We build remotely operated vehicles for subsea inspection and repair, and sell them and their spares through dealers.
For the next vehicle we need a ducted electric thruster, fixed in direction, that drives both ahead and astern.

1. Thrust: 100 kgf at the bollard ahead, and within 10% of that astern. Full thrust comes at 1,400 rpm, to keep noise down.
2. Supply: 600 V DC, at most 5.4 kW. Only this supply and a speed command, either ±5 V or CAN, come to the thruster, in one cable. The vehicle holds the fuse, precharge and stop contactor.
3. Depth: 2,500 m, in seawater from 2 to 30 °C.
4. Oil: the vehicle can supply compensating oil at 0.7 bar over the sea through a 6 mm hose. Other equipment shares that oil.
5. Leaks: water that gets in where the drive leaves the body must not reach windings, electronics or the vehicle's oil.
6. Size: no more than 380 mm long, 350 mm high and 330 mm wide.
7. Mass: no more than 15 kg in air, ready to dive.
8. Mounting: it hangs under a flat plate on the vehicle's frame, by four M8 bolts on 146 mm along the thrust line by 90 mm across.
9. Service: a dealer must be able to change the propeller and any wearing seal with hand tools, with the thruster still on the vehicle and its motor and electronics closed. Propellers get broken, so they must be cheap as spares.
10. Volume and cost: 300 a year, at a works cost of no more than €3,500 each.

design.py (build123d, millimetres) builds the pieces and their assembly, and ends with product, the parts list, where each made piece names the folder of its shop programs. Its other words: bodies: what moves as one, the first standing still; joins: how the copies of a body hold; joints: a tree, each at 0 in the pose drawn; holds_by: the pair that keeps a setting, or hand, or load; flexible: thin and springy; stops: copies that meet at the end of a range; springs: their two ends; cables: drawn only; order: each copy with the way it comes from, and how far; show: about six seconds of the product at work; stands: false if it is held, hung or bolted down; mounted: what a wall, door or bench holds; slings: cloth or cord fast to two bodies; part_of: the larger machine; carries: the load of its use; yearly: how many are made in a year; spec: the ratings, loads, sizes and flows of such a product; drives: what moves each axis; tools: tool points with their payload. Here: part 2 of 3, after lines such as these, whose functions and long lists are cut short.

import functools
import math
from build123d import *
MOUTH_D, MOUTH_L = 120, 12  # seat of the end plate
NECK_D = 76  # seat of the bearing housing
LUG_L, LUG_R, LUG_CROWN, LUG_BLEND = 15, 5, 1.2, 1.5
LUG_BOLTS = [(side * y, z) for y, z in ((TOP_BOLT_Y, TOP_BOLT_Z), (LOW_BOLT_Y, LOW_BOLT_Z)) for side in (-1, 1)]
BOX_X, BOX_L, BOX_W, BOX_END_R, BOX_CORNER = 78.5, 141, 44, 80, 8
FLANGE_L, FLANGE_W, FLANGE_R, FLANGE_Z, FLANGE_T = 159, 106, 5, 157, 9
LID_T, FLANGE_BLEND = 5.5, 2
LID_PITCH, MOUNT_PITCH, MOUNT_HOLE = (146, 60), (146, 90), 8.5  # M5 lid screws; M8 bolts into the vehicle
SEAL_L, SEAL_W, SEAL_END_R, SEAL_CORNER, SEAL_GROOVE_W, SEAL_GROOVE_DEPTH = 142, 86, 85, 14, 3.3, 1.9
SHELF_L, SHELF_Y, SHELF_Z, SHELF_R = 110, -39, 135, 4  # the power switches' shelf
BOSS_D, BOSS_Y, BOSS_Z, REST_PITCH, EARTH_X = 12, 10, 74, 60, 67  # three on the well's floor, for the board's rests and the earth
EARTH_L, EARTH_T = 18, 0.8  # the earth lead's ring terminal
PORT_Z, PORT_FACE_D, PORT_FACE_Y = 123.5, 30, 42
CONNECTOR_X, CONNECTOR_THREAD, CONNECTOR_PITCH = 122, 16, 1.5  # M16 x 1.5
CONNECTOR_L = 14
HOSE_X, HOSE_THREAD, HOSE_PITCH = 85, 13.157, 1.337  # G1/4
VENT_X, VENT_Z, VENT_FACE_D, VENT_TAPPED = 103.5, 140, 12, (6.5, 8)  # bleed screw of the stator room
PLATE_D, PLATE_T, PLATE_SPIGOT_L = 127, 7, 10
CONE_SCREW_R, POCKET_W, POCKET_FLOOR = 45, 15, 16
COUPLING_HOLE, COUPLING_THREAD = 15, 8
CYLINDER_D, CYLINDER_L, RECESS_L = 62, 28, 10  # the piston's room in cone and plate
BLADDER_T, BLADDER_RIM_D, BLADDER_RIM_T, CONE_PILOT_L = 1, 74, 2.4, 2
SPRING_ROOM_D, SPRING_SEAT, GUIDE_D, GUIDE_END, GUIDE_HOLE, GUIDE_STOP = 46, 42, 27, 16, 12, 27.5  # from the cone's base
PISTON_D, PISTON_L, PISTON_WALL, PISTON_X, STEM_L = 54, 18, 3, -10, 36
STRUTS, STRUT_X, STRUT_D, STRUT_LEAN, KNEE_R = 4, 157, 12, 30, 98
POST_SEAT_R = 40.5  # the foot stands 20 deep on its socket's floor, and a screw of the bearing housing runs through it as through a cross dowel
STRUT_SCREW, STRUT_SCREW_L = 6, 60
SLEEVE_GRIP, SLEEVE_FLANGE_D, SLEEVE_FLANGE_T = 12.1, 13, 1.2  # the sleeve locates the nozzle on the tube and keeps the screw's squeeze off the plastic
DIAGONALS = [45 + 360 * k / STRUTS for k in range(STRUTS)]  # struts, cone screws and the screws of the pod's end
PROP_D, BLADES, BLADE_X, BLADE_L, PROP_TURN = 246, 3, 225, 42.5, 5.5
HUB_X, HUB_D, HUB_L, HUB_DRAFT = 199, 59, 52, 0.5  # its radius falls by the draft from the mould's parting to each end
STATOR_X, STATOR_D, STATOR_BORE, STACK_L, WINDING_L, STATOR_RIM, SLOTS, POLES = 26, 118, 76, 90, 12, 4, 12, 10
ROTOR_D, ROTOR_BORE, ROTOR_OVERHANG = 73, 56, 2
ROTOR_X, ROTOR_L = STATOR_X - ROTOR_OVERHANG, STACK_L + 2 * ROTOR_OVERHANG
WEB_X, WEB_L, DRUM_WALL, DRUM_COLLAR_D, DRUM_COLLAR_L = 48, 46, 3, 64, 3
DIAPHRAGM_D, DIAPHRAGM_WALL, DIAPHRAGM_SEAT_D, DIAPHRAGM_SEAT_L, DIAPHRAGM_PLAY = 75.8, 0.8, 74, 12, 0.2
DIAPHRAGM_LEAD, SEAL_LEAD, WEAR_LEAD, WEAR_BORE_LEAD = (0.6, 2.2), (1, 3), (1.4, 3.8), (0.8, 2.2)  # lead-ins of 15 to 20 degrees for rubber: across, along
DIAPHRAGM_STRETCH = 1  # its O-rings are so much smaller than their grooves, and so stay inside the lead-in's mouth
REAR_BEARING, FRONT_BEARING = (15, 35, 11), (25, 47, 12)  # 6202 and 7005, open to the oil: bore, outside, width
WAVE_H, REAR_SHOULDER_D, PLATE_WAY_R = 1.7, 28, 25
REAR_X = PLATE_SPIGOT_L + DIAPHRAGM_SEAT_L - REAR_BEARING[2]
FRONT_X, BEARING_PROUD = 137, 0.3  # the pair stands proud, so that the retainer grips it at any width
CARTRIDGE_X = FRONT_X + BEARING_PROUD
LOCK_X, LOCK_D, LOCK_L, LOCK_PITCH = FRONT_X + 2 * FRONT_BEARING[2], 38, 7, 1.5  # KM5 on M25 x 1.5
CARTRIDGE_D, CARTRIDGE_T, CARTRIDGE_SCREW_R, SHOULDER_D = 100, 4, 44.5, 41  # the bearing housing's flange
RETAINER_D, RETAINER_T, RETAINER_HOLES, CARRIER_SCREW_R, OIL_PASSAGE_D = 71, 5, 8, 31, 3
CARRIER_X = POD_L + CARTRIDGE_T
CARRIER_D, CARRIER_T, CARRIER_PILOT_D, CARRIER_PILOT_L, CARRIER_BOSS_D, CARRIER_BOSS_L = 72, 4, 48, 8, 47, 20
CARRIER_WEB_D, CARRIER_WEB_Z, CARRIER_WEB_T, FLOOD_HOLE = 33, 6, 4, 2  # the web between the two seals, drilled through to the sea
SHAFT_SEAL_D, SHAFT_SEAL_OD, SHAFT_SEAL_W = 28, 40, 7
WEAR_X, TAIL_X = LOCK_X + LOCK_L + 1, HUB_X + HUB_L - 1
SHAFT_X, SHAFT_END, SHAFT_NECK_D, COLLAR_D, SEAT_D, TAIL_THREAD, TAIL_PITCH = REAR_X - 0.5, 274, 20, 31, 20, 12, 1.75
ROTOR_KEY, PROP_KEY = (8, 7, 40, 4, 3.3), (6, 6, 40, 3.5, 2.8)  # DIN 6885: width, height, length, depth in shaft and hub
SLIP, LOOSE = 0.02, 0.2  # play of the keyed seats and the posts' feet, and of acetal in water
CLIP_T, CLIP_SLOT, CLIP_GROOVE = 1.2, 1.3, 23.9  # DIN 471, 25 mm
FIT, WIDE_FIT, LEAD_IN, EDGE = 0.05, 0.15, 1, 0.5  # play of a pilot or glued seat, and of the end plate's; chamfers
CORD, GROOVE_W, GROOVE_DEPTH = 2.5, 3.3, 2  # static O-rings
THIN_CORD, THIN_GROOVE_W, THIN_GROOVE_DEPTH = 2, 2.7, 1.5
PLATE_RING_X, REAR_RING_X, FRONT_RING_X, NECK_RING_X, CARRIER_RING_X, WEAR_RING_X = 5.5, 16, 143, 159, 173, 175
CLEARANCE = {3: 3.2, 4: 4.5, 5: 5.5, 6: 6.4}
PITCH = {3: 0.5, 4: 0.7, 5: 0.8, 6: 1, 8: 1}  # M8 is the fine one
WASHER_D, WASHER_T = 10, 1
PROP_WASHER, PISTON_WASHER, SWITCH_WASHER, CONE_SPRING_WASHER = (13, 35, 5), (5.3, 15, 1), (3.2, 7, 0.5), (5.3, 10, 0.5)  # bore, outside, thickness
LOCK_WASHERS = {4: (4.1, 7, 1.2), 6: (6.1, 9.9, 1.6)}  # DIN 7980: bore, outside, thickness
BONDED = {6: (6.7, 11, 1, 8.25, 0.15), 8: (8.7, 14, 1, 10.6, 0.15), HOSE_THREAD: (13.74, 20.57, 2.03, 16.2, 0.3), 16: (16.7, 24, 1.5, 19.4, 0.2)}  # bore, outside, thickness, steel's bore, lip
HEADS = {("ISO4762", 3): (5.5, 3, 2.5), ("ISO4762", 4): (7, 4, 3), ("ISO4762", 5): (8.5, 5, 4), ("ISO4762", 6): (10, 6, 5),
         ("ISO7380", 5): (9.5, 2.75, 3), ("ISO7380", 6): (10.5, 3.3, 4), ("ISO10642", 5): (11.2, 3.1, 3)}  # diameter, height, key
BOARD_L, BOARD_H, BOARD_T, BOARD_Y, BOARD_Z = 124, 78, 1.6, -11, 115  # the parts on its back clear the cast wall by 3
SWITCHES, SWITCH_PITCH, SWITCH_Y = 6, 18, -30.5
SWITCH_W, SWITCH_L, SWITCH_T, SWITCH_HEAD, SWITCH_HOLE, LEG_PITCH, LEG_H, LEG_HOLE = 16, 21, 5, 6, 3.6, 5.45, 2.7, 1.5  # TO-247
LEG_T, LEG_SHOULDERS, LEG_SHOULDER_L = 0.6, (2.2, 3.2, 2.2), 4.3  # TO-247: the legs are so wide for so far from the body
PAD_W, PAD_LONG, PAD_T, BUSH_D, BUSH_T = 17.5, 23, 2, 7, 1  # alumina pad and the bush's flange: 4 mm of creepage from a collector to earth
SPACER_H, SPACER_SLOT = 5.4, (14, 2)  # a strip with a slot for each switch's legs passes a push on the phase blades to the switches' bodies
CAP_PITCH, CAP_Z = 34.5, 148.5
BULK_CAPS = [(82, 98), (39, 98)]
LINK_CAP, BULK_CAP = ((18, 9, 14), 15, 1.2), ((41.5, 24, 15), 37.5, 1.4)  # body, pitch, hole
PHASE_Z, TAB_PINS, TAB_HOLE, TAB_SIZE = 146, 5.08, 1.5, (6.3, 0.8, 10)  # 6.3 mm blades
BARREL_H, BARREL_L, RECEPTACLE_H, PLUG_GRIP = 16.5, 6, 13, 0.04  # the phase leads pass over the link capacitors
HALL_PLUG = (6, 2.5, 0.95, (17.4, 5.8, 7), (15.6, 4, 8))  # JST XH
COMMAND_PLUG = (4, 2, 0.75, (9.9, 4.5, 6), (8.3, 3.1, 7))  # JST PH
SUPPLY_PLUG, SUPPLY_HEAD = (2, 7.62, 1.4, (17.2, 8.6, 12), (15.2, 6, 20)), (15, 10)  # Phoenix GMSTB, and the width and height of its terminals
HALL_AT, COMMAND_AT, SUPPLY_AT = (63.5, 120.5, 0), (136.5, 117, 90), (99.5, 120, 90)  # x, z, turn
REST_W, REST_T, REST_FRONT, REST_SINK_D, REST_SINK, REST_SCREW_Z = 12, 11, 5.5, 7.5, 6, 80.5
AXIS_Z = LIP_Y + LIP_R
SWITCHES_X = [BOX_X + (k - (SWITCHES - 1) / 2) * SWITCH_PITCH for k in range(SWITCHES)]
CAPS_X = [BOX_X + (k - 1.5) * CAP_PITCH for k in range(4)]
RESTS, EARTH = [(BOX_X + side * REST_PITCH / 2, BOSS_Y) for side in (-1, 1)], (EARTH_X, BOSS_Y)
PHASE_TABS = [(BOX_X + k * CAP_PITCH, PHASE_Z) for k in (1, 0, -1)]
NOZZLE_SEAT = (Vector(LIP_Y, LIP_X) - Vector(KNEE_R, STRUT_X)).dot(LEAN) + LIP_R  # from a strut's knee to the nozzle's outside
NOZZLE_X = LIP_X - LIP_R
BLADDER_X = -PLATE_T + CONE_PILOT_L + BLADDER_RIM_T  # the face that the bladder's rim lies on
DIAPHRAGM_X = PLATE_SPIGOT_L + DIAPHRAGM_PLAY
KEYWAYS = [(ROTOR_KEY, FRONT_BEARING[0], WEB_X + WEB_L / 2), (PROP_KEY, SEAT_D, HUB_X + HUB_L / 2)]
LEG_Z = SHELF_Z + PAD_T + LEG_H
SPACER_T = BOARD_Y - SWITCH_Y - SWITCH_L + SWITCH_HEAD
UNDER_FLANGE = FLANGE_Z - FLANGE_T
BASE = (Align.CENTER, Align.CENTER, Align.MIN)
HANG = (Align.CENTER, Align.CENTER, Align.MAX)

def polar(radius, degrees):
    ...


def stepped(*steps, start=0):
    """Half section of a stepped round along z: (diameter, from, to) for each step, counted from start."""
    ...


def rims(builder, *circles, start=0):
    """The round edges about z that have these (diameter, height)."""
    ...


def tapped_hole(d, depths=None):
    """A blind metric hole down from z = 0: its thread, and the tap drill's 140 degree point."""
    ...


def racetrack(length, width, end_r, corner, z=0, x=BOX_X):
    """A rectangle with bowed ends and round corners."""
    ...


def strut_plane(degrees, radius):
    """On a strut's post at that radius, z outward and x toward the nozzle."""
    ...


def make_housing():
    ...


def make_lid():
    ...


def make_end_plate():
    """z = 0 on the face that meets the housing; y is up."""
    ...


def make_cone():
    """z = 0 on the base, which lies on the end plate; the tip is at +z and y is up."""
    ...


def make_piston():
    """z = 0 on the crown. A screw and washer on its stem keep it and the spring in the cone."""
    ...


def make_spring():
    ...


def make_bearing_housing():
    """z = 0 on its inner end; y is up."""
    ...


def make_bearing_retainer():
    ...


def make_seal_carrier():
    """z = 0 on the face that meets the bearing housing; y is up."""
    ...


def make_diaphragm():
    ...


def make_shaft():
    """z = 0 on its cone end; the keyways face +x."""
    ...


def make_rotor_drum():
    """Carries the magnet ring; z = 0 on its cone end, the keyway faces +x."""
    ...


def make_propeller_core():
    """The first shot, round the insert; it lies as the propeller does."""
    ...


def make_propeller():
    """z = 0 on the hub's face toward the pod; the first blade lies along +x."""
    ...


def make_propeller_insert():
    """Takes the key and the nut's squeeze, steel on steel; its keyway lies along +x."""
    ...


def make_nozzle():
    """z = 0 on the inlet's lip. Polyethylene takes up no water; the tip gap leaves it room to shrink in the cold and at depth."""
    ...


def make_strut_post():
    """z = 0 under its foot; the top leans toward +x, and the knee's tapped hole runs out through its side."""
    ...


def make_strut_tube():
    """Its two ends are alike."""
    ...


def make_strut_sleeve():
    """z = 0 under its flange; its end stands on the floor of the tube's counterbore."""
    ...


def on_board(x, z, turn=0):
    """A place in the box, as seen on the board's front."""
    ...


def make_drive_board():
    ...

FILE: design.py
def make_board_rest():
    """The board stands on its ledge and is screwed to its back; the origin lies on the well's boss."""
    back, ledge = BOARD_Y + BOARD_T - BOSS_Y, BOARD_Z - BOARD_H / 2 - BOSS_Z
    with BuildPart() as rest:
        with BuildSketch(Plane.YZ):
            Polygon((back - BOARD_T, 0), (REST_FRONT, 0), (REST_FRONT, REST_T), (back, REST_T), (back, ledge), (back - BOARD_T, ledge), align=None)
        extrude(amount=REST_W / 2, both=True)
        with Locations((0, 0, REST_T)):
            CounterBoreHole(CLEARANCE[4] / 2, REST_SINK_D / 2, REST_SINK)
        with Locations(Plane((0, back, REST_SCREW_Z - BOSS_Z), z_dir=(0, -1, 0))):
            add(tapped_hole(3), mode=Mode.SUBTRACT)
    return rest.part


def make_leg_spacer():
    with BuildPart() as spacer:
        with BuildSketch():
            RectangleRounded(SWITCHES * SWITCH_PITCH, SPACER_H, 1)
            with GridLocations(SWITCH_PITCH, 0, SWITCHES, 1):
                SlotOverall(*SPACER_SLOT, mode=Mode.SUBTRACT)
        extrude(amount=SPACER_T)
    return spacer.part


# Bought parts


def make_stator_stack():
    with BuildPart() as stack:
        Cylinder(STATOR_D / 2, STACK_L, align=BASE)
        Hole(STATOR_BORE / 2)
        with PolarLocations(STATOR_BORE / 2, SLOTS):
            Box(3, 2.5, STACK_L, align=BASE, mode=Mode.SUBTRACT)  # slot mouths between the teeth
    return stack.part


def make_stator_windings():
    outer, inner = STATOR_D - 2 * STATOR_RIM, STATOR_BORE + 3
    with BuildPart() as windings:
        revolve(stepped((outer, -WINDING_L, 0), (outer, STACK_L, STACK_L + WINDING_L)), Axis.Z)
        Hole(inner / 2, 2 * STACK_L)
        ends = windings.edges().filter_by(GeomType.CIRCLE).group_by(Axis.Z)
        fillet(ends[0] + ends[-1], WINDING_L / 4)
        with Locations((0, 0, -WINDING_L), (0, 0, STACK_L + WINDING_L)):
            with PolarLocations((outer + inner) / 4, SLOTS, 180 / SLOTS):
                Box(outer - inner, 1.5, 1.5 * WINDING_L, mode=Mode.SUBTRACT)  # between the coils
    return windings.part


def make_hall_board():
    """Three Hall sensors reach down beside the magnets' ends, outside the diaphragm."""
    top = STACK_L + WINDING_L
    with BuildPart() as hall:
        with BuildSketch(Plane.XY.offset(top)):
            Circle(STATOR_D / 2 - 2 * STATOR_RIM)
            Circle(STATOR_BORE / 2 + 0.4, mode=Mode.SUBTRACT)
            Polygon((0, 0), polar(2 * STATOR_D, 20), polar(2 * STATOR_D, 80), align=None, mode=Mode.INTERSECT)
        extrude(amount=1.2)
        with Locations((0, 0, STACK_L + 0.2)):
            with PolarLocations(STATOR_BORE / 2 + 0.9, 3, 26, 480 / POLES, endpoint=True):
                Box(1, 3, WINDING_L, align=BASE)
    return hall.part


def make_rotor():
    """A steel ring with surface magnets, potted in a sleeve."""
    with BuildPart() as rotor:
        Cylinder(ROTOR_D / 2, ROTOR_L, align=BASE)
        Hole(ROTOR_BORE / 2)
        with PolarLocations(ROTOR_D / 2, POLES):
            Box(0.6, 2, ROTOR_L, align=BASE, mode=Mode.SUBTRACT)  # between the magnets
    return rotor.part


def make_ring(bore, outside, width):
    with BuildPart() as ring:
        Cylinder(outside / 2, width, align=BASE)
        Hole(bore / 2)
    return ring.part


def make_lock_washer(d):
    _, outside, t = LOCK_WASHERS[d]
    with BuildPart() as washer:
        add(make_ring(*LOCK_WASHERS[d]))
        with Locations(Location((outside / 2, 0, t / 2), (30, 0, 0))):
            Box(outside / 2, 0.3, 4 * t, mode=Mode.SUBTRACT)
    return washer.part


def make_bearing_ring(size, inner):
    bore, outside, width = size
    parting = bore + 0.32 * (outside - bore)
    with BuildPart() as ring:
        add(make_ring(bore, parting, width) if inner else make_ring(parting + 0.2, outside, width))
        chamfer(rims(ring, *[(bore if inner else outside, z) for z in (0, width)]), 0.3)
        if not inner:  # balls and cage lie back from the faces
            for z in (0, width):
                revolve(stepped((outside - 0.3 * (outside - bore), z - 1, z + 1)), Axis.Z, mode=Mode.SUBTRACT)
    return ring.part


def make_wave_washer(outside=34.6, inside=29, sheet=0.4):
    wave = (WAVE_H - sheet) / 2
    edges = [Edge.make_spline([(*polar(d / 2, a), wave + wave * math.cos(math.radians(3 * a))) for a in range(0, 360, 10)], periodic=True) for d in (inside, outside)]
    with BuildPart() as washer:
        extrude(Face.make_surface_from_curves(*edges), amount=sheet, dir=(0, 0, 1))
    return washer.part


def make_bearing_nut():
    with BuildPart() as nut:
        add(make_ring(FRONT_BEARING[0], LOCK_D, LOCK_L))
        chamfer(rims(nut, (LOCK_D, 0)), 3)
        with PolarLocations(LOCK_D / 2, 4):
            Box(4, 5, LOCK_L, align=BASE, mode=Mode.SUBTRACT)
    return nut.part


def make_circlip(lug=4.4, back=3, gap=4.2, wide=4):
    inner, across = CLIP_GROOVE / 2, gap / 2 + wide / 2
    with BuildPart() as clip:
        with BuildSketch():
            with Locations((0, 0.2 * back)):
                Circle(inner + 0.8 * back)
            with Locations((-across, -0.6 * inner), (across, -0.6 * inner)):
                Rectangle(wide, inner + lug, align=(Align.CENTER, Align.MAX))
            Circle(inner + lug, mode=Mode.INTERSECT)
            Circle(inner, mode=Mode.SUBTRACT)
            Rectangle(gap, inner + 2 * lug, align=(Align.CENTER, Align.MAX), mode=Mode.SUBTRACT)
            with Locations(*[(side * across, -inner - lug / 3) for side in (-1, 1)]):
                Circle(1, mode=Mode.SUBTRACT)
        extrude(amount=CLIP_T)
    return clip.part


def make_key(size):
    with BuildPart() as key:
        with BuildSketch():
            SlotOverall(size[2], size[0])
        extrude(amount=size[1])
        chamfer(key.edges().group_by(Axis.Z)[0] + key.edges().group_by(Axis.Z)[-1], 0.3)
    return key.part


def make_wear_ring():
    with BuildPart() as ring:
        Cylinder(SHAFT_SEAL_D / 2, HUB_X - WEAR_X - WEAR_LEAD[1], align=BASE)
        with Locations((0, 0, HUB_X - WEAR_X)):
            Cone(SHAFT_SEAL_D / 2, SHAFT_SEAL_D / 2 - WEAR_LEAD[0], WEAR_LEAD[1], align=HANG)
        Hole(SEAT_D / 2)
        Cone(SEAT_D / 2 + WEAR_BORE_LEAD[0], SEAT_D / 2, WEAR_BORE_LEAD[1], align=BASE, mode=Mode.SUBTRACT)
    return ring.part


def make_shaft_seal():
    """Its open side, with the garter spring, faces +z."""
    r, room, w = SHAFT_SEAL_D / 2, (SHAFT_SEAL_OD - SHAFT_SEAL_D) / 2, SHAFT_SEAL_W
    case = [(0.93, 0), (1, 0.1), (1, 0.9), (0.93, 1), (0.76, 1), (0.72, 0.95), (0.72, 0.28)]
    lip = [(0.3, 0.28), (0.25, 0.42), (0.3, 0.56), (0.3, 0.76), (0.36, 0.8), (0.36, 0.88), (0.3, 0.95), (0.23, 0.95), (0, 0.72), (0.205, 0.28), (0.22, 0)]
    with BuildPart() as seal:
        with BuildSketch(Plane.XZ):
            with BuildLine():
                Polyline(*[(r + a * room, b * w) for a, b in case], *[(r + a * w, b * w) for a, b in lip], close=True)
            make_face()
            with Locations((r + 0.34 * w, 0.66 * w)):
                Circle(0.07 * w)
        revolve(axis=Axis.Z)
    return seal.part


def make_o_ring(bore, cord=CORD):
    with BuildPart() as ring:
        Torus((bore + cord) / 2, cord / 2)
    return ring.part


def make_lid_seal():
    """An O-ring, as it lies in the flange's groove."""
    path = racetrack(SEAL_L, SEAL_W, SEAL_END_R, SEAL_CORNER, x=0).wire()
    with BuildPart() as seal:
        with BuildSketch(Plane(path @ 0, z_dir=path % 0)):
            Circle(CORD / 2)
        sweep(path=path)
    return seal.part


def make_bladder(fold=17, rim=3.1):
    """A rolling diaphragm: z = 0 under its rim; it runs up the cone's bore and back down the piston."""
    crown, gap = BLADDER_X - PISTON_X, (CYLINDER_D - PISTON_D) / 2
    with BuildPart() as bladder:
        revolve(stepped((BLADDER_RIM_D - 3, 0, rim), (CYLINDER_D, 0, fold)), Axis.Z)
        revolve(stepped((CYLINDER_D - 2 * BLADDER_T, 0, fold - BLADDER_T)), Axis.Z, mode=Mode.SUBTRACT)
        revolve(stepped((PISTON_D + 2 * BLADDER_T, crown - BLADDER_T, fold)), Axis.Z)
        revolve(stepped((PISTON_D, crown, fold)), Axis.Z, mode=Mode.SUBTRACT)
        fillet(rims(bladder, (CYLINDER_D, fold), (PISTON_D, fold)), 0.45 * gap)
        fillet(rims(bladder, (CYLINDER_D - 2 * BLADDER_T, fold - BLADDER_T), (PISTON_D + 2 * BLADDER_T, fold - BLADDER_T)), 0.45 * gap - BLADDER_T)
        fillet(rims(bladder, (PISTON_D + 2 * BLADDER_T, crown - BLADDER_T)), PISTON_WALL + BLADDER_T)
        fillet(rims(bladder, (PISTON_D, crown)), PISTON_WALL)
    return bladder.part


def hexagon(flats, height):
    """A hexagon on z = 0 with its corners turned off."""
    with BuildPart() as head:
        with BuildSketch():
            RegularPolygon(flats / 2, 6, major_radius=False)
        extrude(amount=height)
        with BuildSketch(Plane.XZ):
            r, edge = 0.49 * flats, 0.06 * flats
            Polygon((0, 0), (r, 0), (0.6 * flats, edge), (0.6 * flats, height - edge), (r, height), (0, height), align=None)
        revolve(axis=Axis.Z, mode=Mode.INTERSECT)
    return head.part


def make_fill_coupling():
    """A valved quick coupling with a knurled sleeve; its thread points to -z."""
    with BuildPart() as coupling:
        add(hexagon(12, 6))
        revolve(stepped((COUPLING_THREAD, -7, 0), (BONDED[COUPLING_THREAD][1], 0, 1), (10.5, 6, 28), (13.5, 12, 22), (12.5, 22, 24), (12.5, 25.5, 28.5)), Axis.Z)
        revolve(stepped((9, 21, 29), (4, -7, 10)), Axis.Z, mode=Mode.SUBTRACT)
        chamfer(rims(coupling, (12.5, 28.5), (9, 28.5), (13.5, 12), (COUPLING_THREAD, -7)), EDGE)
        with Locations((0, 0, 17)):
            with PolarLocations(13.5 / 2, 24):
                Box(0.6, 0.6, 10, rotation=(0, 0, 45), mode=Mode.SUBTRACT)
    return coupling.part


def make_relief_valve():
    """A spring-loaded poppet with a hole in its cap; its thread points to -z."""
    with BuildPart() as valve:
        add(hexagon(9, 7))
        revolve(stepped((6, -7, 0), (BONDED[6][1], 0, 1), (8, 7, 12)), Axis.Z)
        revolve(stepped((2.5, -7, 3), (2.5, 10, 12)), Axis.Z, mode=Mode.SUBTRACT)
        chamfer(rims(valve, (6, -7), (8, 12)), EDGE)
    return valve.part


def make_connector():
    """Eight pins in a keyed shell; its thread points to -z."""
    with BuildPart() as connector:
        add(hexagon(24, 8))
        revolve(stepped((CONNECTOR_THREAD, -CONNECTOR_L, 0), (23, 8, 26)), Axis.Z)
        revolve(stepped((19, 14, 26)), Axis.Z, mode=Mode.SUBTRACT)
        chamfer(rims(connector, (23, 26), (CONNECTOR_THREAD, -CONNECTOR_L)), LEAD_IN)
        with Locations((0, 0, 14)):
            with PolarLocations(6, 8):
                Cylinder(1, 9, align=BASE)
            with Locations((0, 9.5)):
                Box(2, 2, 11, align=BASE)
    return connector.part


def make_hose_fitting(barbs=4, barb_l=4):
    with BuildPart() as fitting:
        add(hexagon(19, 10))
        revolve(stepped((HOSE_THREAD, -11, 0), (BONDED[HOSE_THREAD][1], 0, 1.5), (6, 10, 14)), Axis.Z)  # its collar covers the bonded seal
        chamfer(rims(fitting, (HOSE_THREAD, -11)), LEAD_IN)
        with Locations(*[(0, 0, 14 + k * barb_l) for k in range(barbs)]):
            Cone(3.5, 2.9, barb_l, align=BASE)
        Hole(2)
    return fitting.part


def make_bonded_ring(thread):
    _, outside, t, web, _ = BONDED[thread]
    return make_ring(web, outside, t)


def make_bonded_lip(thread):
    bore, _, t, web, proud = BONDED[thread]
    r, w = bore / 2, web / 2 - 0.01
    with BuildPart() as lip:
        with BuildSketch(Plane.XZ):
            a, b = r + (w - r) / 4, (r + w) / 2
            Polygon((r, 0.3 * t), (a, -proud), (b, -proud), (w, 0), (w, t), (b, t + proud), (a, t + proud), (r, 0.7 * t), align=None)
        revolve(axis=Axis.Z)
    return lip.part


def make_screw(standard, d, length):
    head, high, key = HEADS[standard, d]
    top = 0 if standard == "ISO10642" else high
    with BuildPart() as screw:
        with BuildSketch(Plane.XZ):
            with BuildLine():
                shank = [(0, top), (0, -length), (0.38 * d, -length), (d / 2, 0.12 * d - length)]
                if standard == "ISO10642":
                    Polyline(*shank, (d / 2, -high), (head / 2, 0), close=True)
                elif standard == "ISO4762":
                    Polyline(*shank, (d / 2, 0), (head / 2, 0), (head / 2, 0.9 * high), (0.45 * head, high), close=True)
                else:
                    Polyline((0.65 * key, high), *shank, (d / 2, 0), (head / 2, 0), (head / 2, 0.15 * high))
                    RadiusArc((0.65 * key, high), (head / 2, 0.15 * high), 0.6 * head)
            make_face()
        revolve(axis=Axis.Z)
        with BuildSketch(Plane.XY.offset(top)):
            RegularPolygon(key / 2, 6, major_radius=False)
        extrude(amount=-0.55 * high, mode=Mode.SUBTRACT)
    return screw.part


def make_lock_nut(d, flats, body, high):
    with BuildPart() as nut:
        add(hexagon(flats, body))
        with Locations((0, 0, body)):
            Cone(0.47 * flats, 0.4 * flats, high - body, align=BASE)
        Hole(d / 2)
    return nut.part


def make_power_switch():
    """TO-247, on its back, with its hole on the origin and its legs toward +y."""
    with BuildPart() as switch:
        with Locations((0, SWITCH_L / 2 - SWITCH_HEAD)):
            Box(SWITCH_W, SWITCH_L, SWITCH_T, align=BASE)
        Hole(SWITCH_HOLE / 2)
        with Locations((0, BOARD_Y + BOARD_T + 1 - SWITCH_Y, LEG_H)):
            with GridLocations(LEG_PITCH, 0, 3, 1):
                Box(1.2, SWITCH_L / 2, LEG_T, align=(Align.CENTER, Align.MAX, Align.CENTER))
        for k, width in enumerate(LEG_SHOULDERS, -1):
            with Locations((k * LEG_PITCH, SWITCH_L - SWITCH_HEAD, LEG_H)):
                Box(width, LEG_SHOULDER_L, LEG_T, align=(Align.CENTER, Align.MIN, Align.CENTER))
    return switch.part


def make_thermal_pad():
    """Lies under a switch, with its hole on the origin."""
    with BuildPart() as pad:
        with Locations((0, SWITCH_L / 2 - SWITCH_HEAD)):
            Box(PAD_W, PAD_LONG, PAD_T, align=BASE)
        Hole(SWITCH_HOLE / 2)
    return pad.part


def make_switch_bush():
    """z = 0 under its flange; it lines the holes of switch and pad."""
    with BuildPart() as bush:
        revolve(stepped((SWITCH_HOLE - FIT, LOOSE - SWITCH_T - PAD_T, 0), (BUSH_D, 0, BUSH_T)), Axis.Z)
        Hole((3 + FIT) / 2)
    return bush.part


def make_capacitor(kind):
    size, pitch, hole = kind
    with BuildPart() as capacitor:
        Box(*size, align=BASE)
        fillet(capacitor.edges().filter_by(Axis.Z), EDGE)
        with GridLocations(pitch, 0, 2, 1):
            Cylinder(hole / 2 - 0.2, BOARD_T + 1, align=HANG)
    return capacitor.part


def make_blade_terminal():
    with BuildPart() as tab:
        Box(*TAB_SIZE, align=BASE)
        chamfer(tab.edges().group_by(Axis.Z)[-1].filter_by(Axis.Y), LEAD_IN)
        with GridLocations(TAB_PINS, 0, 2, 1):
            Box(1.1, TAB_SIZE[1], BOARD_T + 1, align=HANG)
    return tab.part


def make_receptacle():
    """An insulated flag receptacle as it sits on its blade; the wire leaves toward -x."""
    with BuildPart() as receptacle:
        with Locations((0, 0, BARREL_H)):
            Box(9, 4, RECEPTACLE_H, align=HANG)
        with BuildSketch(Plane.YZ.offset(-BARREL_L)):
            with Locations((0, BARREL_H)):
                Circle(2.5)
        extrude(amount=BARREL_L + 4.5)
        Box(TAB_SIZE[0], TAB_SIZE[1] - PLUG_GRIP, TAB_SIZE[2], align=BASE, mode=Mode.SUBTRACT)
    return receptacle.part


def make_plug(kind, grip=PLUG_GRIP):
    """As it sits in its header, with two keying ribs."""
    length, width, height = kind[4]
    with BuildPart() as plug:
        with Locations((0, 0, 2)):
            Box(length + grip, width, height, align=BASE)
            with Locations((0, width / 2)):
                with GridLocations(0.6 * length, 0, 2, 1):
                    Box(1, 1, height, align=BASE)
            if kind == SUPPLY_PLUG:
                with Locations((0, 0, height)):
                    Box(length, *SUPPLY_HEAD, align=HANG)
    return plug.part


def make_header(kind):
    pins, pitch, hole, size, _ = kind
    with BuildPart() as header:
        Box(*size, align=BASE)
        add(make_plug(kind, 0), mode=Mode.SUBTRACT)
        with GridLocations(pitch, 0, pins, 1):
            Box(0.67 * hole, 0.67 * hole, BOARD_T + 1, align=HANG)
    return header.part


def make_earth_terminal():
    """A crimp ring for M4; the wire leaves along +x."""
    with BuildPart() as terminal:
        with BuildSketch():
            Circle(4.25)
            Rectangle(9, 3.4, align=(Align.MIN, Align.CENTER))
            Circle(2.15, mode=Mode.SUBTRACT)
        extrude(amount=EARTH_T)
        with BuildSketch(Plane.YZ.offset(EARTH_L / 2)):
            with Locations((0, 2)):
                Circle(2.4)
        extrude(amount=EARTH_L / 2)
    return terminal.part


# Places

POD = Location((0, 0, AXIS_Z))
SPIN = 90 + PROP_TURN  # the first blade and the keys, from +y toward +z
BOARD = POD * Location(Plane((BOX_X, BOARD_Y, BOARD_Z), x_dir=(-1, 0, 0), z_dir=(0, 1, 0)))


def fore(x, y=0, z=0, turn=0):
    """At station x, with the piece's z toward the nozzle and its y up."""
    return POD * Location(Plane((x, y, z), x_dir=(0, 1, 0), z_dir=(1, 0, 0))) * Rot(0, 0, turn)


def aft(x, y=0, z=0):
    """At station x, with the piece's z toward the cone and its y up."""
    return POD * Location(Plane((x, y, z), x_dir=(0, -1, 0), z_dir=(-1, 0, 0)))


def upright(x, y, z):
    return POD * Location((x, y, z))


def port(x, z, out=0):
    return POD * Location(Plane((x, PORT_FACE_Y + out, z), x_dir=(-1, 0, 0), z_dir=(0, 1, 0)))


def leg(degrees, along=0):
    """On a strut's outer leg, so far from the knee."""
    return POD * Location(strut_plane(degrees, KNEE_R)) * Rot(0, STRUT_LEAN, 0) * Pos(0, 0, along)


def keyway(size, d, x):
    return fore(x, turn=SPIN) * Location(Plane((d / 2 - size[3], 0, 0), x_dir=(0, 0, 1), z_dir=(1, 0, 0)))


def board_part(*at):
    return BOARD * on_board(*at) * Pos(0, 0, BOARD_T)


def diagonals(radius):
    return [polar(radius, a) for a in DIAGONALS]


LID_SCREWS = [(BOX_X + a * LID_PITCH[0] / 2, b * LID_PITCH[1] / 2) for a in (-1, 1) for b in (-1, 1)]
FRONT_BEARINGS_X = (FRONT_X, FRONT_X + FRONT_BEARING[2])
# The room between the lip seals is greased and open to the sea, so at any depth the inner one bears only the compensator's spring, and the outer one keeps silt out.
SEALS = fore(CARRIER_X + CARRIER_WEB_Z + CARRIER_WEB_T), aft(CARRIER_X + CARRIER_WEB_Z)
POCKET_X = -PLATE_T - POCKET_FLOOR
SWITCH_TOP = SHELF_Z + PAD_T + SWITCH_T
STEM_X = PISTON_X - STEM_L
SLEEVE_TOP = NOZZLE_SEAT + SLEEVE_FLANGE_T
RELIEF, VENT = fore(CARRIER_X, 0, CARRIER_SCREW_R), port(VENT_X, VENT_Z)  # the bleed points of the two oil rooms

if __name__ == "__main__":
    washer, nut = make_ring(5.3, WASHER_D, WASHER_T), make_lock_nut(5, 8, 4.7, 6.2)
    m4_screw, post, tube = make_screw("ISO4762", 4, 12), make_strut_post(), make_strut_tube()
    assembly = Compound(children=[
        POD * make_housing(),  # Housing-1
        fore(STATOR_X) * make_stator_stack(),  # Stator stack-1
        fore(STATOR_X) * make_stator_windings(),  # Stator windings-1
        fore(STATOR_X) * make_hall_board(),  # Hall board-1
        fore(DIAPHRAGM_X) * make_diaphragm(),  # Diaphragm-1
        fore(SHAFT_X, turn=SPIN) * make_shaft(),  # Shaft-1
        keyway(*KEYWAYS[0]) * make_key(ROTOR_KEY),  # Rotor key-1
        fore(ROTOR_X, turn=SPIN) * make_rotor_drum(),  # Rotor drum-1
        fore(ROTOR_X, turn=SPIN) * make_rotor(),  # Rotor-1
        fore(WEB_X - CLIP_T) * make_circlip(),  # Circlip-1
        fore(REAR_X) * make_bearing_ring(REAR_BEARING, True),  # Rear bearing inner-1
        fore(REAR_X) * make_bearing_ring(REAR_BEARING, False),  # Rear bearing outer-1
        fore(REAR_X - WAVE_H) * make_wave_washer(),  # Wave washer-1
        fore(CARTRIDGE_X) * make_bearing_housing(),  # Bearing housing-1
        *[fore(x) * make_bearing_ring(FRONT_BEARING, True) for x in FRONT_BEARINGS_X],  # Front bearing inner
        *[fore(x) * make_bearing_ring(FRONT_BEARING, False) for x in FRONT_BEARINGS_X],  # Front bearing outer
        aft(FRONT_X) * make_bearing_retainer(),  # Bearing retainer-1
        *[aft(FRONT_X - RETAINER_T, *at) * m4_screw for at in diagonals(CARRIER_SCREW_R)],  # Retainer screw
        fore(LOCK_X) * make_bearing_nut(),  # Bearing nut-1
        *[fore(CARRIER_X, *at) * washer for at in diagonals(CARTRIDGE_SCREW_R)],  # Bearing housing washer
        *[fore(CARRIER_X + WASHER_T, *at) * make_screw("ISO4762", 5, 25) for at in diagonals(CARTRIDGE_SCREW_R)],  # Bearing housing screw
        fore(NECK_RING_X) * make_o_ring(NECK_D - 2 * GROOVE_DEPTH),  # Neck O-ring-1
        *[fore(x) * make_o_ring(DIAPHRAGM_SEAT_D - 2 * THIN_GROOVE_DEPTH, THIN_CORD) for x in (REAR_RING_X, FRONT_RING_X)],  # Diaphragm O-ring
        fore(WEAR_RING_X) * make_o_ring(SEAT_D - 2 * THIN_GROOVE_DEPTH, THIN_CORD),  # Shaft O-ring-1
        fore(WEAR_X) * make_wear_ring(),  # Wear ring-1
        fore(CARRIER_X) * make_seal_carrier(),  # Seal carrier-1
        *[place * make_shaft_seal() for place in SEALS],  # Shaft seal
        fore(CARRIER_RING_X) * make_o_ring(CARRIER_PILOT_D - 2 * THIN_GROOVE_DEPTH, THIN_CORD),  # Carrier O-ring-1
        *[fore(CARRIER_X + CARRIER_T, *at) * m4_screw for at in diagonals(CARRIER_SCREW_R)],  # Carrier screw
        *[place * make_bonded_ring(6) for place in (RELIEF, VENT)],  # Bleed seal ring
        *[place * make_bonded_lip(6) for place in (RELIEF, VENT)],  # Bleed seal lip
        RELIEF * Pos(0, 0, BONDED[6][2]) * make_relief_valve(),  # Relief valve-1
        VENT * Pos(0, 0, BONDED[6][2]) * make_screw("ISO7380", 6, 6),  # Bleed screw-1
        fore(0) * make_end_plate(),  # End plate-1
        fore(PLATE_RING_X) * make_o_ring(MOUTH_D - 2 * GROOVE_DEPTH),  # End plate O-ring-1
        *[place * washer for at in LUG_BOLTS for place in (aft(-PLATE_T, *at), fore(LUG_L, *at))],  # Lug washer
        *[aft(-PLATE_T - WASHER_T, *at) * make_screw("ISO4762", 5, 35) for at in LUG_BOLTS],  # Lug screw
        *[fore(LUG_L + WASHER_T, *at) * nut for at in LUG_BOLTS],  # Lug nut
        aft(-PLATE_T, 0, CONE_SCREW_R) * make_bonded_ring(COUPLING_THREAD),  # Coupling seal ring-1
        aft(-PLATE_T, 0, CONE_SCREW_R) * make_bonded_lip(COUPLING_THREAD),  # Coupling seal lip-1
        aft(-PLATE_T - BONDED[COUPLING_THREAD][2], 0, CONE_SCREW_R) * make_fill_coupling(),  # Fill coupling-1
        aft(BLADDER_X) * make_bladder(),  # Bladder-1
        aft(PISTON_X) * make_piston(),  # Piston-1
        aft(STEM_X) * make_ring(*PISTON_WASHER),  # Piston washer-1
        aft(STEM_X - PISTON_WASHER[2]) * make_screw("ISO7380", 5, 10),  # Piston screw-1
        aft(PISTON_X - PISTON_WALL) * make_spring(),  # Spring-1
        aft(-PLATE_T) * make_cone(),  # Cone-1
        *[aft(POCKET_X, *at) * washer for at in diagonals(CONE_SCREW_R)],  # Cone washer
        *[aft(POCKET_X - WASHER_T, *at) * make_ring(*CONE_SPRING_WASHER) for at in diagonals(CONE_SCREW_R)],  # Cone spring washer
        *[aft(POCKET_X - WASHER_T - CONE_SPRING_WASHER[2], *at) * make_screw("ISO7380", 5, 25) for at in diagonals(CONE_SCREW_R)],  # Cone screw
        upright(*EARTH, BOSS_Z) * make_earth_terminal(),  # Earth terminal-1

        upright(*EARTH, BOSS_Z + EARTH_T) * make_lock_washer(4),  # Earth lock washer-1
        upright(*EARTH, BOSS_Z + EARTH_T + LOCK_WASHERS[4][2]) * make_screw("ISO4762", 4, 8),  # Earth screw-1
        *[upright(*at, BOSS_Z) * make_board_rest() for at in RESTS],  # Board rest
        *[upright(*at, BOSS_Z + REST_T - REST_SINK) * m4_screw for at in RESTS],  # Rest screw
        BOARD * make_drive_board(),  # Drive board-1
        *[BOARD * on_board(x, REST_SCREW_Z) * Rot(180, 0, 0) * make_screw("ISO4762", 3, 8) for x, _ in RESTS],  # Board screw
        BOARD * on_board(BOX_X, LEG_Z) * Pos(0, 0, -SPACER_T) * make_leg_spacer(),  # Leg spacer-1
        *[upright(x, SWITCH_Y, SHELF_Z) * make_thermal_pad() for x in SWITCHES_X],  # Thermal pad
        *[upright(x, SWITCH_Y, SHELF_Z + PAD_T) * make_power_switch() for x in SWITCHES_X],  # Power switch
        *[upright(x, SWITCH_Y, SWITCH_TOP) * make_switch_bush() for x in SWITCHES_X],  # Switch bush
        *[upright(x, SWITCH_Y, SWITCH_TOP + BUSH_T) * make_ring(*SWITCH_WASHER) for x in SWITCHES_X],  # Switch washer
        *[upright(x, SWITCH_Y, SWITCH_TOP + BUSH_T + SWITCH_WASHER[2]) * make_screw("ISO4762", 3, 14) for x in SWITCHES_X],  # Switch screw
        *[board_part(x, CAP_Z) * make_capacitor(LINK_CAP) for x in CAPS_X],  # Link capacitor
        *[board_part(*at) * make_capacitor(BULK_CAP) for at in BULK_CAPS],  # Bulk capacitor
        *[board_part(*at) * make_blade_terminal() for at in PHASE_TABS],  # Blade terminal
        *[board_part(*at) * make_receptacle() for at in PHASE_TABS],  # Receptacle
        board_part(*HALL_AT) * make_header(HALL_PLUG),  # Header-1
        board_part(*HALL_AT) * make_plug(HALL_PLUG),  # Plug-1
        board_part(*COMMAND_AT) * make_header(COMMAND_PLUG),  # Command header-1
        board_part(*COMMAND_AT) * make_plug(COMMAND_PLUG),  # Command plug-1
        board_part(*SUPPLY_AT) * make_header(SUPPLY_PLUG),  # Supply header-1
        board_part(*SUPPLY_AT) * make_plug(SUPPLY_PLUG),  # Supply plug-1
        port(CONNECTOR_X, PORT_Z) * make_bonded_ring(CONNECTOR_THREAD),  # Connector seal ring-1
        port(CONNECTOR_X, PORT_Z) * make_bonded_lip(CONNECTOR_THREAD),  # Connector seal lip-1
        port(CONNECTOR_X, PORT_Z, BONDED[CONNECTOR_THREAD][2]) * make_connector(),  # Connector-1
        port(HOSE_X, PORT_Z) * make_bonded_ring(HOSE_THREAD),  # Hose seal ring-1
        port(HOSE_X, PORT_Z) * make_bonded_lip(HOSE_THREAD),  # Hose seal lip-1
        port(HOSE_X, PORT_Z, BONDED[HOSE_THREAD][2]) * make_hose_fitting(),  # Hose fitting-1
        upright(BOX_X, 0, FLANGE_Z - SEAL_GROOVE_DEPTH + CORD / 2) * make_lid_seal(),  # Lid O-ring-1
        upright(BOX_X, 0, FLANGE_Z) * make_lid(),  # Lid-1
        *[upright(*at, FLANGE_Z + LID_T) * make_screw("ISO10642", 5, 25) for at in LID_SCREWS],  # Lid screw
        *[upright(*at, UNDER_FLANGE - WASHER_T) * washer for at in LID_SCREWS],  # Lid washer
        *[upright(*at, UNDER_FLANGE - WASHER_T) * Rot(180, 0, 0) * nut for at in LID_SCREWS],  # Lid nut
        keyway(*KEYWAYS[1]) * make_key(PROP_KEY),  # Propeller key-1
        fore(HUB_X, turn=SPIN) * make_propeller(),  # Propeller-1
        fore(HUB_X, turn=SPIN) * make_propeller_core(),  # Propeller core-1
        fore(HUB_X, turn=SPIN) * make_propeller_insert(),  # Propeller insert-1
        fore(HUB_X + HUB_L) * make_ring(*PROP_WASHER),  # Propeller washer-1
        fore(HUB_X + HUB_L + PROP_WASHER[2]) * make_lock_nut(TAIL_THREAD, 18, 10.8, 14.4),  # Propeller nut-1
        *[POD * Location(strut_plane(a, POST_SEAT_R)) * post for a in DIAGONALS],  # Strut post
        *[leg(a) * tube for a in DIAGONALS],  # Strut tube
        fore(NOZZLE_X) * make_nozzle(),  # Nozzle-1
        *[leg(a, NOZZLE_SEAT) * make_strut_sleeve() for a in DIAGONALS],  # Strut sleeve
        *[leg(a, SLEEVE_TOP) * make_lock_washer(STRUT_SCREW) for a in DIAGONALS],  # Strut lock washer
        *[leg(a, SLEEVE_TOP + LOCK_WASHERS[STRUT_SCREW][2]) * make_screw("ISO4762", STRUT_SCREW, STRUT_SCREW_L) for a in DIAGONALS],  # Strut screw
    ])


def made(material, finish, folder, *threads):
    return {"folder": folder, "material": material, "finish": finish, **({"threads": list(threads)} if threads else {})}


def unit(name, material, finish, grams, *threads):
    return {"bought": name, "material": material, "finish": finish, "grams": grams, **({"threads": list(threads)} if threads else {})}


def stainless(name):
    return {"bought": name, "material": "stainless steel 316", "finish": "stainless steel"}


def nitrile(bore, cord=CORD):
    return {"bought": f"ORING {bore:g}x{cord:g}", "material": "rubber NBR", "finish": "black rubber"}


def bonded(name, size, thread, grams):
    bore, outside, t = BONDED[thread][:3]
    label = f"bonded seal {size}, {bore} x {outside} x {t}, nitrile, 400 bar"
    return {f"{name} seal ring": unit(label, "stainless steel 316", "stainless steel", grams), f"{name} seal lip": unit(label, "rubber NBR", "black rubber", grams / 12)}


def lock_washer(d, grams):
    return unit("spring lock washer M{}, DIN 7980, square section, {} x {} x {}, stainless A4".format(d, *LOCK_WASHERS[d]), STEEL, "stainless steel", grams)


def thread(male, d, pitch, start, end):
    return {"male": male, "d": d, "pitch": pitch, "from": [0, 0, start], "to": [0, 0, end]}


def copies(name, count):
    return [f"{name}-{k + 1}" for k in range(count)]


def put(names, way, travel):
    return {"put": [names] if isinstance(names, str) else names, "from": list(way), "travel": travel}


def each(name, places, travel):
    """One step for each copy, along the z of its place."""
    return [put(copy, place.z_axis.direction, travel) for copy, place in zip(copies(name, len(places)), places)]


def lead(d, colour, *points):
    return {"d": d, "finish": f"{colour} plastic", "through": [["frame", [x, y, z + AXIS_Z], list(way)] for x, y, z, way in points]}


CONE_END, NOZZLE_END, UP, PORT_SIDE, INWARD = (-1, 0, 0), (1, 0, 0), (0, 0, 1), (0, 1, 0), (0, -1, 0)
KEY_WAY = (0, *polar(1, SPIN))
MOTOR = "frameless torque motor 118 x 90, bore 56, 600 V, 31 N m at 1400 rpm in oil, sleeved rotor, Hall sensors, thermistor"
FRONT_NAME, REAR_NAME = "angular contact ball bearing 7005 AC, 25 x 47 x 12, for pairing", "BEARING 6202"
ALUMINIUM, ACETAL, STEEL, PROP_PLASTIC, NOZZLE_PLASTIC = "aluminium 6061-T6", "acetal (POM)", "stainless steel 316", "PBT-GF30", "HDPE"
LEADS_X, LEADS_Y = STATOR_X + STACK_L + WINDING_L, PORT_FACE_Y + BONDED[CONNECTOR_THREAD][2] - CONNECTOR_L
BARRELS = [(x + BARREL_L, BOARD_Y + BOARD_T + BARREL_H, z, CONE_END) for x, z in PHASE_TABS]
HALL_Y, COMMAND_Y, SUPPLY_Y = [BOARD_Y + BOARD_T + 2 + kind[4][2] for kind in (HALL_PLUG, COMMAND_PLUG, SUPPLY_PLUG)]
PISTON_RANGE = [PISTON_L - PISTON_X - PLATE_T - CYLINDER_L, -PLATE_T - GUIDE_STOP - STEM_X]
SOLDERED = {"Power switch": SWITCHES, "Link capacitor": len(CAPS_X), "Bulk capacitor": len(BULK_CAPS), "Blade terminal": len(PHASE_TABS), "Header": 1, "Command header": 1, "Supply header": 1}

product = {
    "name": "Ducted ROV thruster, 246 mm, 100 kgf",
    "yearly": 300,
    "part_of": "remotely operated vehicle",
    "stands": False,
    "mounted": ["Lid-1"],  # the lid lies on the vehicle, whose four M8 bolts go through flange and lid
    # The struts are of cold-drawn bar. The two fills of oil, some 0.7 kg, are not drawn
    "pieces": {
        "Housing": made("aluminium A356", "#8c8f90 paint", "housing"),
        "Lid": made(ALUMINIUM, "#aab2b0 anodised aluminium", "lid"),
        "End plate": made(ALUMINIUM, "#c0c7c6 anodised aluminium", "end_plate"),
        "Bearing housing": made(ALUMINIUM, "#c0c7c6 anodised aluminium", "bearing_housing"),
        "Seal carrier": made(ALUMINIUM, "#c0c7c6 anodised aluminium", "seal_carrier"),
        "Bearing retainer": made(ALUMINIUM, "aluminium", "bearing_retainer"),
        "Rotor drum": made(ALUMINIUM, "aluminium", "rotor_drum"),
        "Shaft": made(STEEL, "stainless steel", "shaft"),
        "Diaphragm": made("phenolic laminate", "#8a6a34 plastic", "diaphragm"),
        "Cone": made(ACETAL, "black plastic", "cone"),
        "Piston": made(ACETAL, "black plastic", "piston"),
        "Spring": made("stainless steel 304", "stainless steel", "spring"),
        "Propeller": made(PROP_PLASTIC, "#b81d14 plastic", "propeller"),
        "Propeller core": made(PROP_PLASTIC, "#b81d14 plastic", "propeller_core"),
        "Propeller insert": made(STEEL, "stainless steel", "propeller_insert"),
        "Nozzle": made(NOZZLE_PLASTIC, "#1678bd plastic", "nozzle"),
        "Strut post": made(STEEL, "polished stainless steel", "strut_post"),
        "Strut tube": made(STEEL, "polished stainless steel", "strut_tube"),
        "Strut sleeve": made(STEEL, "stainless steel", "strut_sleeve"),
        "Drive board": made("FR4", "green", "drive_board"),
        "Board rest": made(ACETAL, "white plastic", "board_rest"),
        "Leg spacer": made(ACETAL, "black plastic", "leg_spacer"),
        "Stator stack": unit(MOTOR, "laminated silicon steel", "steel", 2850),
        "Stator windings": unit(MOTOR, "copper, potted", "copper", 1000),
        "Hall board": unit(MOTOR, "glass-epoxy board", "green", 3),
        "Rotor": unit(MOTOR, "steel ring with neodymium magnets", "nickel", 1200),
        "Front bearing inner": unit(FRONT_NAME, "bearing steel 100Cr6", "bright steel", 26),
        "Front bearing outer": unit(FRONT_NAME, "bearing steel 100Cr6", "bright steel", 50),
        "Rear bearing inner": {"bought": REAR_NAME},
        "Rear bearing outer": {"bought": REAR_NAME},
        "Wave washer": {**unit("wave spring washer for bearing 6202, 34.6 x 29 x 0.4, 60 N", "spring steel", "bright steel", 0.9), "flexible": True},
        "Bearing nut": unit("bearing nut KM5, M25 x 1.5", "steel C45", "bright steel", 28, thread(False, FRONT_BEARING[0], LOCK_PITCH, 0, LOCK_L)),
        "Circlip": {**unit("shaft circlip DIN 471 25 x 1.2, groove 23.9 x 1.3", "spring steel", "blackened spring steel", 1.8), "flexible": True},
        "Rotor key": unit("parallel key DIN6885 A 8 x 7 x 40, steel C45", "steel C45", "bright steel", 17),
        "Propeller key": unit("parallel key DIN6885 A 6 x 6 x 40, stainless A4", STEEL, "stainless steel", 11),
        "Wear ring": unit("ceramic shaft sleeve 20 x 28 x 30, ground and polished", "alumina ceramic", "white", 35),
        "Shaft seal": unit("rotary shaft seal 28 x 40 x 7, short-lipped pressure type, 5 bar, nbr, stainless spring", "rubber NBR", "black rubber", 10),
        "Bladder": unit("rolling diaphragm, top hat 62 x 54, fabric-reinforced nitrile", "rubber NBR", "black rubber", 11),
        "Neck O-ring": nitrile(NECK_D - 2 * GROOVE_DEPTH),
        "Diaphragm O-ring": nitrile(DIAPHRAGM_SEAT_D - 2 * THIN_GROOVE_DEPTH - DIAPHRAGM_STRETCH, THIN_CORD),
        "End plate O-ring": nitrile(MOUTH_D - 2 * GROOVE_DEPTH),
        "Shaft O-ring": nitrile(SEAT_D - 2 * THIN_GROOVE_DEPTH, THIN_CORD),
        "Carrier O-ring": nitrile(CARRIER_PILOT_D - 2 * THIN_GROOVE_DEPTH, THIN_CORD),
        "Lid O-ring": unit("O-ring 128 x 2.5, nitrile", "rubber NBR", "black rubber", 2.6),
        **bonded("Bleed", "M6", 6, 0.3), **bonded("Coupling", "M8", COUPLING_THREAD, 0.5), **bonded("Hose", "G 1/4", HOSE_THREAD, 2), **bonded("Connector", "M16", CONNECTOR_THREAD, 1.9),
        "Fill coupling": unit("miniature quick coupling with shut-off valve, M8 x 1", STEEL, "stainless steel", 22, thread(True, COUPLING_THREAD, PITCH[COUPLING_THREAD], 0, -7)),
        "Relief valve": unit("miniature relief valve M6, opens at 0.6 bar, stainless", STEEL, "stainless steel", 6, thread(True, 6, PITCH[6], 0, -7)),
        "Hose fitting": unit("hose barb fitting G1/4, hose 6 mm, straight, with collar, stainless", STEEL, "stainless steel", 39, thread(True, HOSE_THREAD, HOSE_PITCH, 0, -11)),
        "Connector": unit("subsea bulkhead connector M16 x 1.5, 8 pins, 600 V 15 A, 300 bar", STEEL, "stainless steel", 70, thread(True, CONNECTOR_THREAD, CONNECTOR_PITCH, 0, -CONNECTOR_L)),
        "Power switch": unit("IGBT with diode IKW25N120H3, TO-247, 1200 V 25 A", "epoxy and copper", "black plastic", 6),
        "Thermal pad": unit("alumina insulating pad for TO-247, 17.5 x 23 x 2, 25 W/m K, 20 kV", "alumina ceramic", "white", 3),
        "Switch bush": unit("insulating shoulder bush M3 for TO-247, 7 long", "PPS-GF40", "black plastic", 0.1),
        "Link capacitor": unit("film capacitor 100 nF 1250 V, pitch 15", "polypropylene film, potted", "#7fb0ee plastic", 3),
        "Bulk capacitor": unit("DC-link film capacitor 4.7 uF 800 V, low profile, pitch 37.5", "polypropylene film, potted", "#7fb0ee plastic", 19),
        "Blade terminal": unit("board blade terminal 6.3 x 0.8, 20 A", "brass C260", "tin", 0.6),
        "Receptacle": unit("insulated flag receptacle clip 6.3 x 0.8, 600 V 20 A", "brass in nylon", "white plastic", 1.2),
        "Header": unit("board header JST XH, 6 pins, 3 A", "PA6", "white plastic", 0.6),
        "Plug": unit("crimp plug JST XH, 6 pins, 3 A", "PA6", "white plastic", 0.6),
        "Command header": unit("board header JST PH, 4 pins, 2 A", "PA6", "white plastic", 0.3),
        "Command plug": unit("crimp plug JST PH, 4 pins, 2 A", "PA6", "white plastic", 0.3),
        "Supply header": unit("board header Phoenix GMSTBVA 2,5/2-G-7,62, keyed, 630 V 12 A", "PA6", "green plastic", 1.5),
        "Supply plug": unit("terminal plug Phoenix GMSTB 2,5/2-ST-7,62, keyed, 630 V 12 A", "PA6", "green plastic", 4),
        "Earth terminal": unit("crimp ring terminal M4, 1.5-2.5 mm2", "copper", "tin", 1),
        **{name: stainless("ISO7089 M5") for name in ("Lug washer", "Lid washer", "Cone washer", "Bearing housing washer")},
        **{name: stainless("ISO7040 M5") for name in ("Lug nut", "Lid nut")},
        **{name: stainless("ISO4762 M4x12") for name in ("Retainer screw", "Carrier screw", "Rest screw")},
        "Strut lock washer": lock_washer(STRUT_SCREW, 0.6),
        "Earth lock washer": lock_washer(4, 0.2),
        "Switch washer": stainless("DIN137 M3"),
        "Cone spring washer": stainless("DIN137 M5"),
        "Piston washer": unit("large washer ISO7093 M5, 15 x 1, stainless A4", STEEL, "stainless steel", 1.2),
        "Piston screw": stainless("ISO7380 M5x10"),
        "Board screw": stainless("ISO4762 M3x8"),
        "Bearing housing screw": stainless("ISO4762 M5x25"),
        "Lug screw": stainless("ISO4762 M5x35"),
        "Strut screw": stainless(f"ISO4762 M{STRUT_SCREW}x{STRUT_SCREW_L}"),
        "Cone screw": stainless("ISO7380 M5x25"),
        "Lid screw": stainless("ISO10642 M5x25"),
        "Bleed screw": stainless("ISO7380 M6x6"),
        "Earth screw": stainless("ISO4762 M4x8"),
        "Switch screw": stainless("ISO4762 M3x14"),
        "Propeller washer": unit("heavy washer DIN 6340 M12, 35 x 5, stainless A4", STEEL, "stainless steel", 33),
        "Propeller nut": stainless("ISO7040 M12"),
    },
    "bodies": {
        "frame": ["Housing-1"],
        "rotor": ["Shaft-1", "Rotor key-1", "Rotor drum-1", "Rotor-1", "Circlip-1", "Rear bearing inner-1", *copies("Front bearing inner", 2), "Bearing nut-1",
                  "Shaft O-ring-1", "Wear ring-1", "Propeller key-1", "Propeller-1", "Propeller core-1", "Propeller insert-1", "Propeller washer-1", "Propeller nut-1"],
        "piston": ["Piston-1", "Piston washer-1", "Piston screw-1"],
    },
    # Glue is a retaining compound. The bearing nut and every screw in metal threads take thread locker; thermal pads are greased on both faces.
    # N m: propeller nut 15; strut screws 6; bearing housing 4; retainer 1.5; cone 0.8; switches, piston and board 0.5.
    "joins": [
        ["Propeller core-1", "Propeller insert-1", "overmould"], ["Propeller-1", "Propeller core-1", "overmould"],
        ["Stator stack-1", "Housing-1", "glue"], ["Rotor-1", "Rotor drum-1", "glue"], ["Rear bearing inner-1", "Shaft-1", "press"],
        *[[copy, "Shaft-1", "press"] for copy in copies("Front bearing inner", 2)],
        *[[copy, "Seal carrier-1", "press"] for copy in copies("Shaft seal", 2)],
        *[[a, b, "press"] for a, b in zip(copies("Strut tube", STRUTS), copies("Strut post", STRUTS))],
        *[[copy, "Drive board-1", "solder"] for name, count in SOLDERED.items() for copy in copies(name, count)],
        *[[a, b, "press"] for a, b in zip(copies("Receptacle", 3) + ["Plug-1", "Command plug-1", "Supply plug-1"],
                                          copies("Blade terminal", 3) + ["Header-1", "Command header-1", "Supply header-1"])],  # sprung contacts that pull off by hand
    ],
    "joints": [
        {"name": "propeller", "type": "hinge", "on": "frame", "moves": "rotor", "at": [FRONT_X, 0, AXIS_Z], "axis": [1, 0, 0]},
        {"name": "compensator", "type": "slide", "on": "frame", "moves": "piston", "at": [PISTON_X, 0, AXIS_Z], "axis": [1, 0, 0], "range": PISTON_RANGE, "holds_by": "load"},
    ],
    "stops": [{"joint": "compensator", "at": at, "between": [copy, "Cone-1"]} for at, copy in zip(PISTON_RANGE, ("Piston-1", "Piston washer-1"))],  # full and empty
    "springs": [{"copy": "Spring-1", "from": ["frame", [-PLATE_T - SPRING_SEAT, 0, AXIS_Z]], "to": ["piston", [PISTON_X - PISTON_WALL, 0, AXIS_Z]]}],
    "slings": [["Bladder-1", "frame", "piston"]],
    "drives": [{"joint": "propeller", "by": ["Stator stack-1", "Rotor-1"], "rated": 31, "peak": 40, "speed": 1400 * 6, "brake": False}],  # 40 kPa in the gap, which needs the oil's cooling
    "tools": [{"on": "Propeller-1", "at": [BLADE_X, 0, AXIS_Z], "payload_kg": 100}],
    "carries": [{"on": ["Propeller-1"], "newtons": 540, "way": CONE_END}, {"on": ["Nozzle-1"], "newtons": 440, "way": CONE_END}],  # 100 kgf, shared at the bollard
    # 600 V DC, 9 A (12 A peak): from the vehicle's fuse, precharge and stop contactor, by the connector's red and black leads, to the board's keyed supply plug.
    # The link has 9.8 uF, which the windings' 0.7 J lifts to 710 V if the feed opens. The controller stops braking at 680 V, and a suppressor string clamps from 760 V.
    # 115 V 15 mA, which counts the converters' losses: made on the board by droppers and a follower, from a link of 410 V up.
    # 15 V 92 mA, from the 115 V: for the gate drivers (50 mA) and the 5 V rail (42 mA).
    # 5 V 105 mA: for the Hall sensors (15 mA), the controller's 3.3 V (50 mA), and through a reinforced barrier the command input's 5 V 25 mA (40 mA).
    # Motor: six switches drive three phase leads of 1.5 mm2, 12 A peak, down the front window to the stator. It has no brake.
    # Hall sensors and winding thermistor: one six-core lead to the six-pin header. Command, +-5 V and CAN: from the connector to the four-pin header; 0 V stops the propeller.
    # All plugs go on after the board is screwed in, within 40 mm of the flange.
    # Earth: from the connector to its own screw in the casting.
    "cables": [
        lead(2.4, "yellow", (LEADS_X, -4, 48, NOZZLE_END), (139.5, -4, 57.5, (0.2, 0, 1)), (134, 6.5, 83.5, (-0.2, 0.1, 1)), (131, 7, 134, UP), BARRELS[0]),
        lead(2.4, "blue", (LEADS_X, -0.5, 48, NOZZLE_END), (137.5, 0, 53.5, (0.5, 0, 0.9)), (128, 6, 83, (-0.5, 0.1, 0.9)), (113, 8, 118, (-0.2, 0, 1)), (100.5, 8, 138, (-0.8, 0, 0.6)), BARRELS[1]),
        lead(2.4, "brown", (LEADS_X, 3, 48, NOZZLE_END), (139, 3.5, 57, (0.2, 0, 1)), (125, 12.5, 79.5, (-0.7, 0.2, 0.7)), (99.5, 8.5, 100.5, (-0.9, 0, 0.3)), (78, 8, 118, (-0.5, 0, 0.9)),
             (64.5, 8, 139.5, (-0.6, 0, 0.8)), BARRELS[2]),
        lead(2.6, "grey", (LEADS_X + 1.2, 9.5, 45, NOZZLE_END), (139, 7.5, 50.5, (0.5, -0.2, 0.9)), (137, 9.5, 69.5, (-0.2, 0.2, 1)), (122, 14.5, 90, (-0.9, 0, 0.4)), (79.5, 11.5, 95, (-1, 0, 0.2)),
             (64.5, 14.5, 110, (-0.2, -0.3, 0.9)), (HALL_AT[0], HALL_Y, HALL_AT[1], INWARD)),
        lead(2.8, "red", (CONNECTOR_X, LEADS_Y, PORT_Z + 4, INWARD), (113, 13.5, 139, (-0.6, -0.1, 0.8)), (91.5, 13, 154.5, (-1, -0.2, -0.2)), (71, 15, 136, (0.1, 0.5, -0.9)),
             (91, 24.5, 124, (0.9, -0.3, -0.1)), (SUPPLY_AT[0], SUPPLY_Y, SUPPLY_AT[1] + SUPPLY_PLUG[1] / 2, INWARD)),
        lead(2.8, "black", (CONNECTOR_X, LEADS_Y, PORT_Z + 0.5, INWARD), (114, 16.5, 130, (-0.8, -0.3, 0.6)), (92, 20.5, 144, CONE_END), (72.5, 23, 129, (0, 0.2, -1)),
             (88.5, 26, 114, (1, -0.2, 0)), (SUPPLY_AT[0], SUPPLY_Y, SUPPLY_AT[1] - SUPPLY_PLUG[1] / 2, INWARD)),
        lead(2.6, "white", (CONNECTOR_X + 4, LEADS_Y, PORT_Z - 1, INWARD), (126.5, 24, 124, (0.2, -0.9, 0.5)), (132, 14.5, 125, (0.7, -0.8, -0.4)), (COMMAND_AT[0], COMMAND_Y, COMMAND_AT[1], INWARD)),
        lead(2.4, "green", (CONNECTOR_X - 2, LEADS_Y, PORT_Z - 4, INWARD), (116.5, 13, 108, (0.1, -0.5, -0.9)), (111, 7, 97.5, (-0.7, -0.2, -0.7)), (97.5, 9, 85, (-0.6, 0, -0.8)),
             (EARTH_X + EARTH_L, BOSS_Y, BOSS_Z + 2, CONE_END)),
    ],
    "order": [
        {"put": ["Housing-1"]},
        put(["Stator stack-1", "Stator windings-1", "Hall board-1"], CONE_END, 135),
        {"group": "end plate", "steps": [
            {"put": ["End plate-1"]}, put("End plate O-ring-1", NOZZLE_END, 20), put("Diaphragm O-ring-1", NOZZLE_END, 10), put("Wave washer-1", NOZZLE_END, 15), put("Diaphragm-1", NOZZLE_END, 15)]},
        put("@end plate", CONE_END, 155),
        put(copies("Lug washer", 8)[::2], CONE_END, 10), put(copies("Lug screw", 4), CONE_END, 40),
        put(copies("Lug washer", 8)[1::2], NOZZLE_END, 14), put(copies("Lug nut", 4), NOZZLE_END, 13),
        *[step for k, a in enumerate(DIAGONALS, 1) for step in (
            {"group": f"strut {k}", "steps": [{"put": [f"Strut post-{k}"]}, put(f"Strut tube-{k}", leg(a).z_axis.direction, 5)]}, put(f"@strut {k}", (0, *polar(1, a)), 30))],
        {"group": "drum", "steps": [{"put": ["Rotor drum-1"]}, put("Rotor-1", CONE_END, 100)]},
        {"group": "bearings", "steps": [
            {"put": ["Bearing housing-1"]},
            *[put([f"Front bearing outer-{k}", f"Front bearing inner-{k}"], CONE_END, 30) for k in (2, 1)],
            put("Bearing retainer-1", CONE_END, 10), put(copies("Retainer screw", 4), CONE_END, 15),
            put("Neck O-ring-1", CONE_END, 30), put("Diaphragm O-ring-2", CONE_END, 20)]},
        {"group": "rotor", "steps": [
            {"put": ["Shaft-1"]}, put("Rotor key-1", KEY_WAY, 10), put("@drum", CONE_END, 120), put("Circlip-1", CONE_END, 45),
            put(["Rear bearing inner-1", "Rear bearing outer-1"], CONE_END, 15), put("@bearings", NOZZLE_END, 150), put("Bearing nut-1", NOZZLE_END, 115)]},
        # A bar in the shaft's M8 runs in the end plate's bore and keeps the magnets off the diaphragm, which the end plate backs while the front O-ring enters it.
        put("@rotor", NOZZLE_END, 170),
        put(copies("Bearing housing washer", 4), NOZZLE_END, 10), put(copies("Bearing housing screw", 4), NOZZLE_END, 30),
        put("Shaft O-ring-1", NOZZLE_END, 100), put("Wear ring-1", NOZZLE_END, 110),
        {"group": "seals", "steps": [{"put": ["Seal carrier-1"]}, put("Shaft seal-1", NOZZLE_END, 15), put("Shaft seal-2", CONE_END, 25), put("Carrier O-ring-1", CONE_END, 10)]},
        put("@seals", NOZZLE_END, 110), put(copies("Carrier screw", 4), NOZZLE_END, 20),
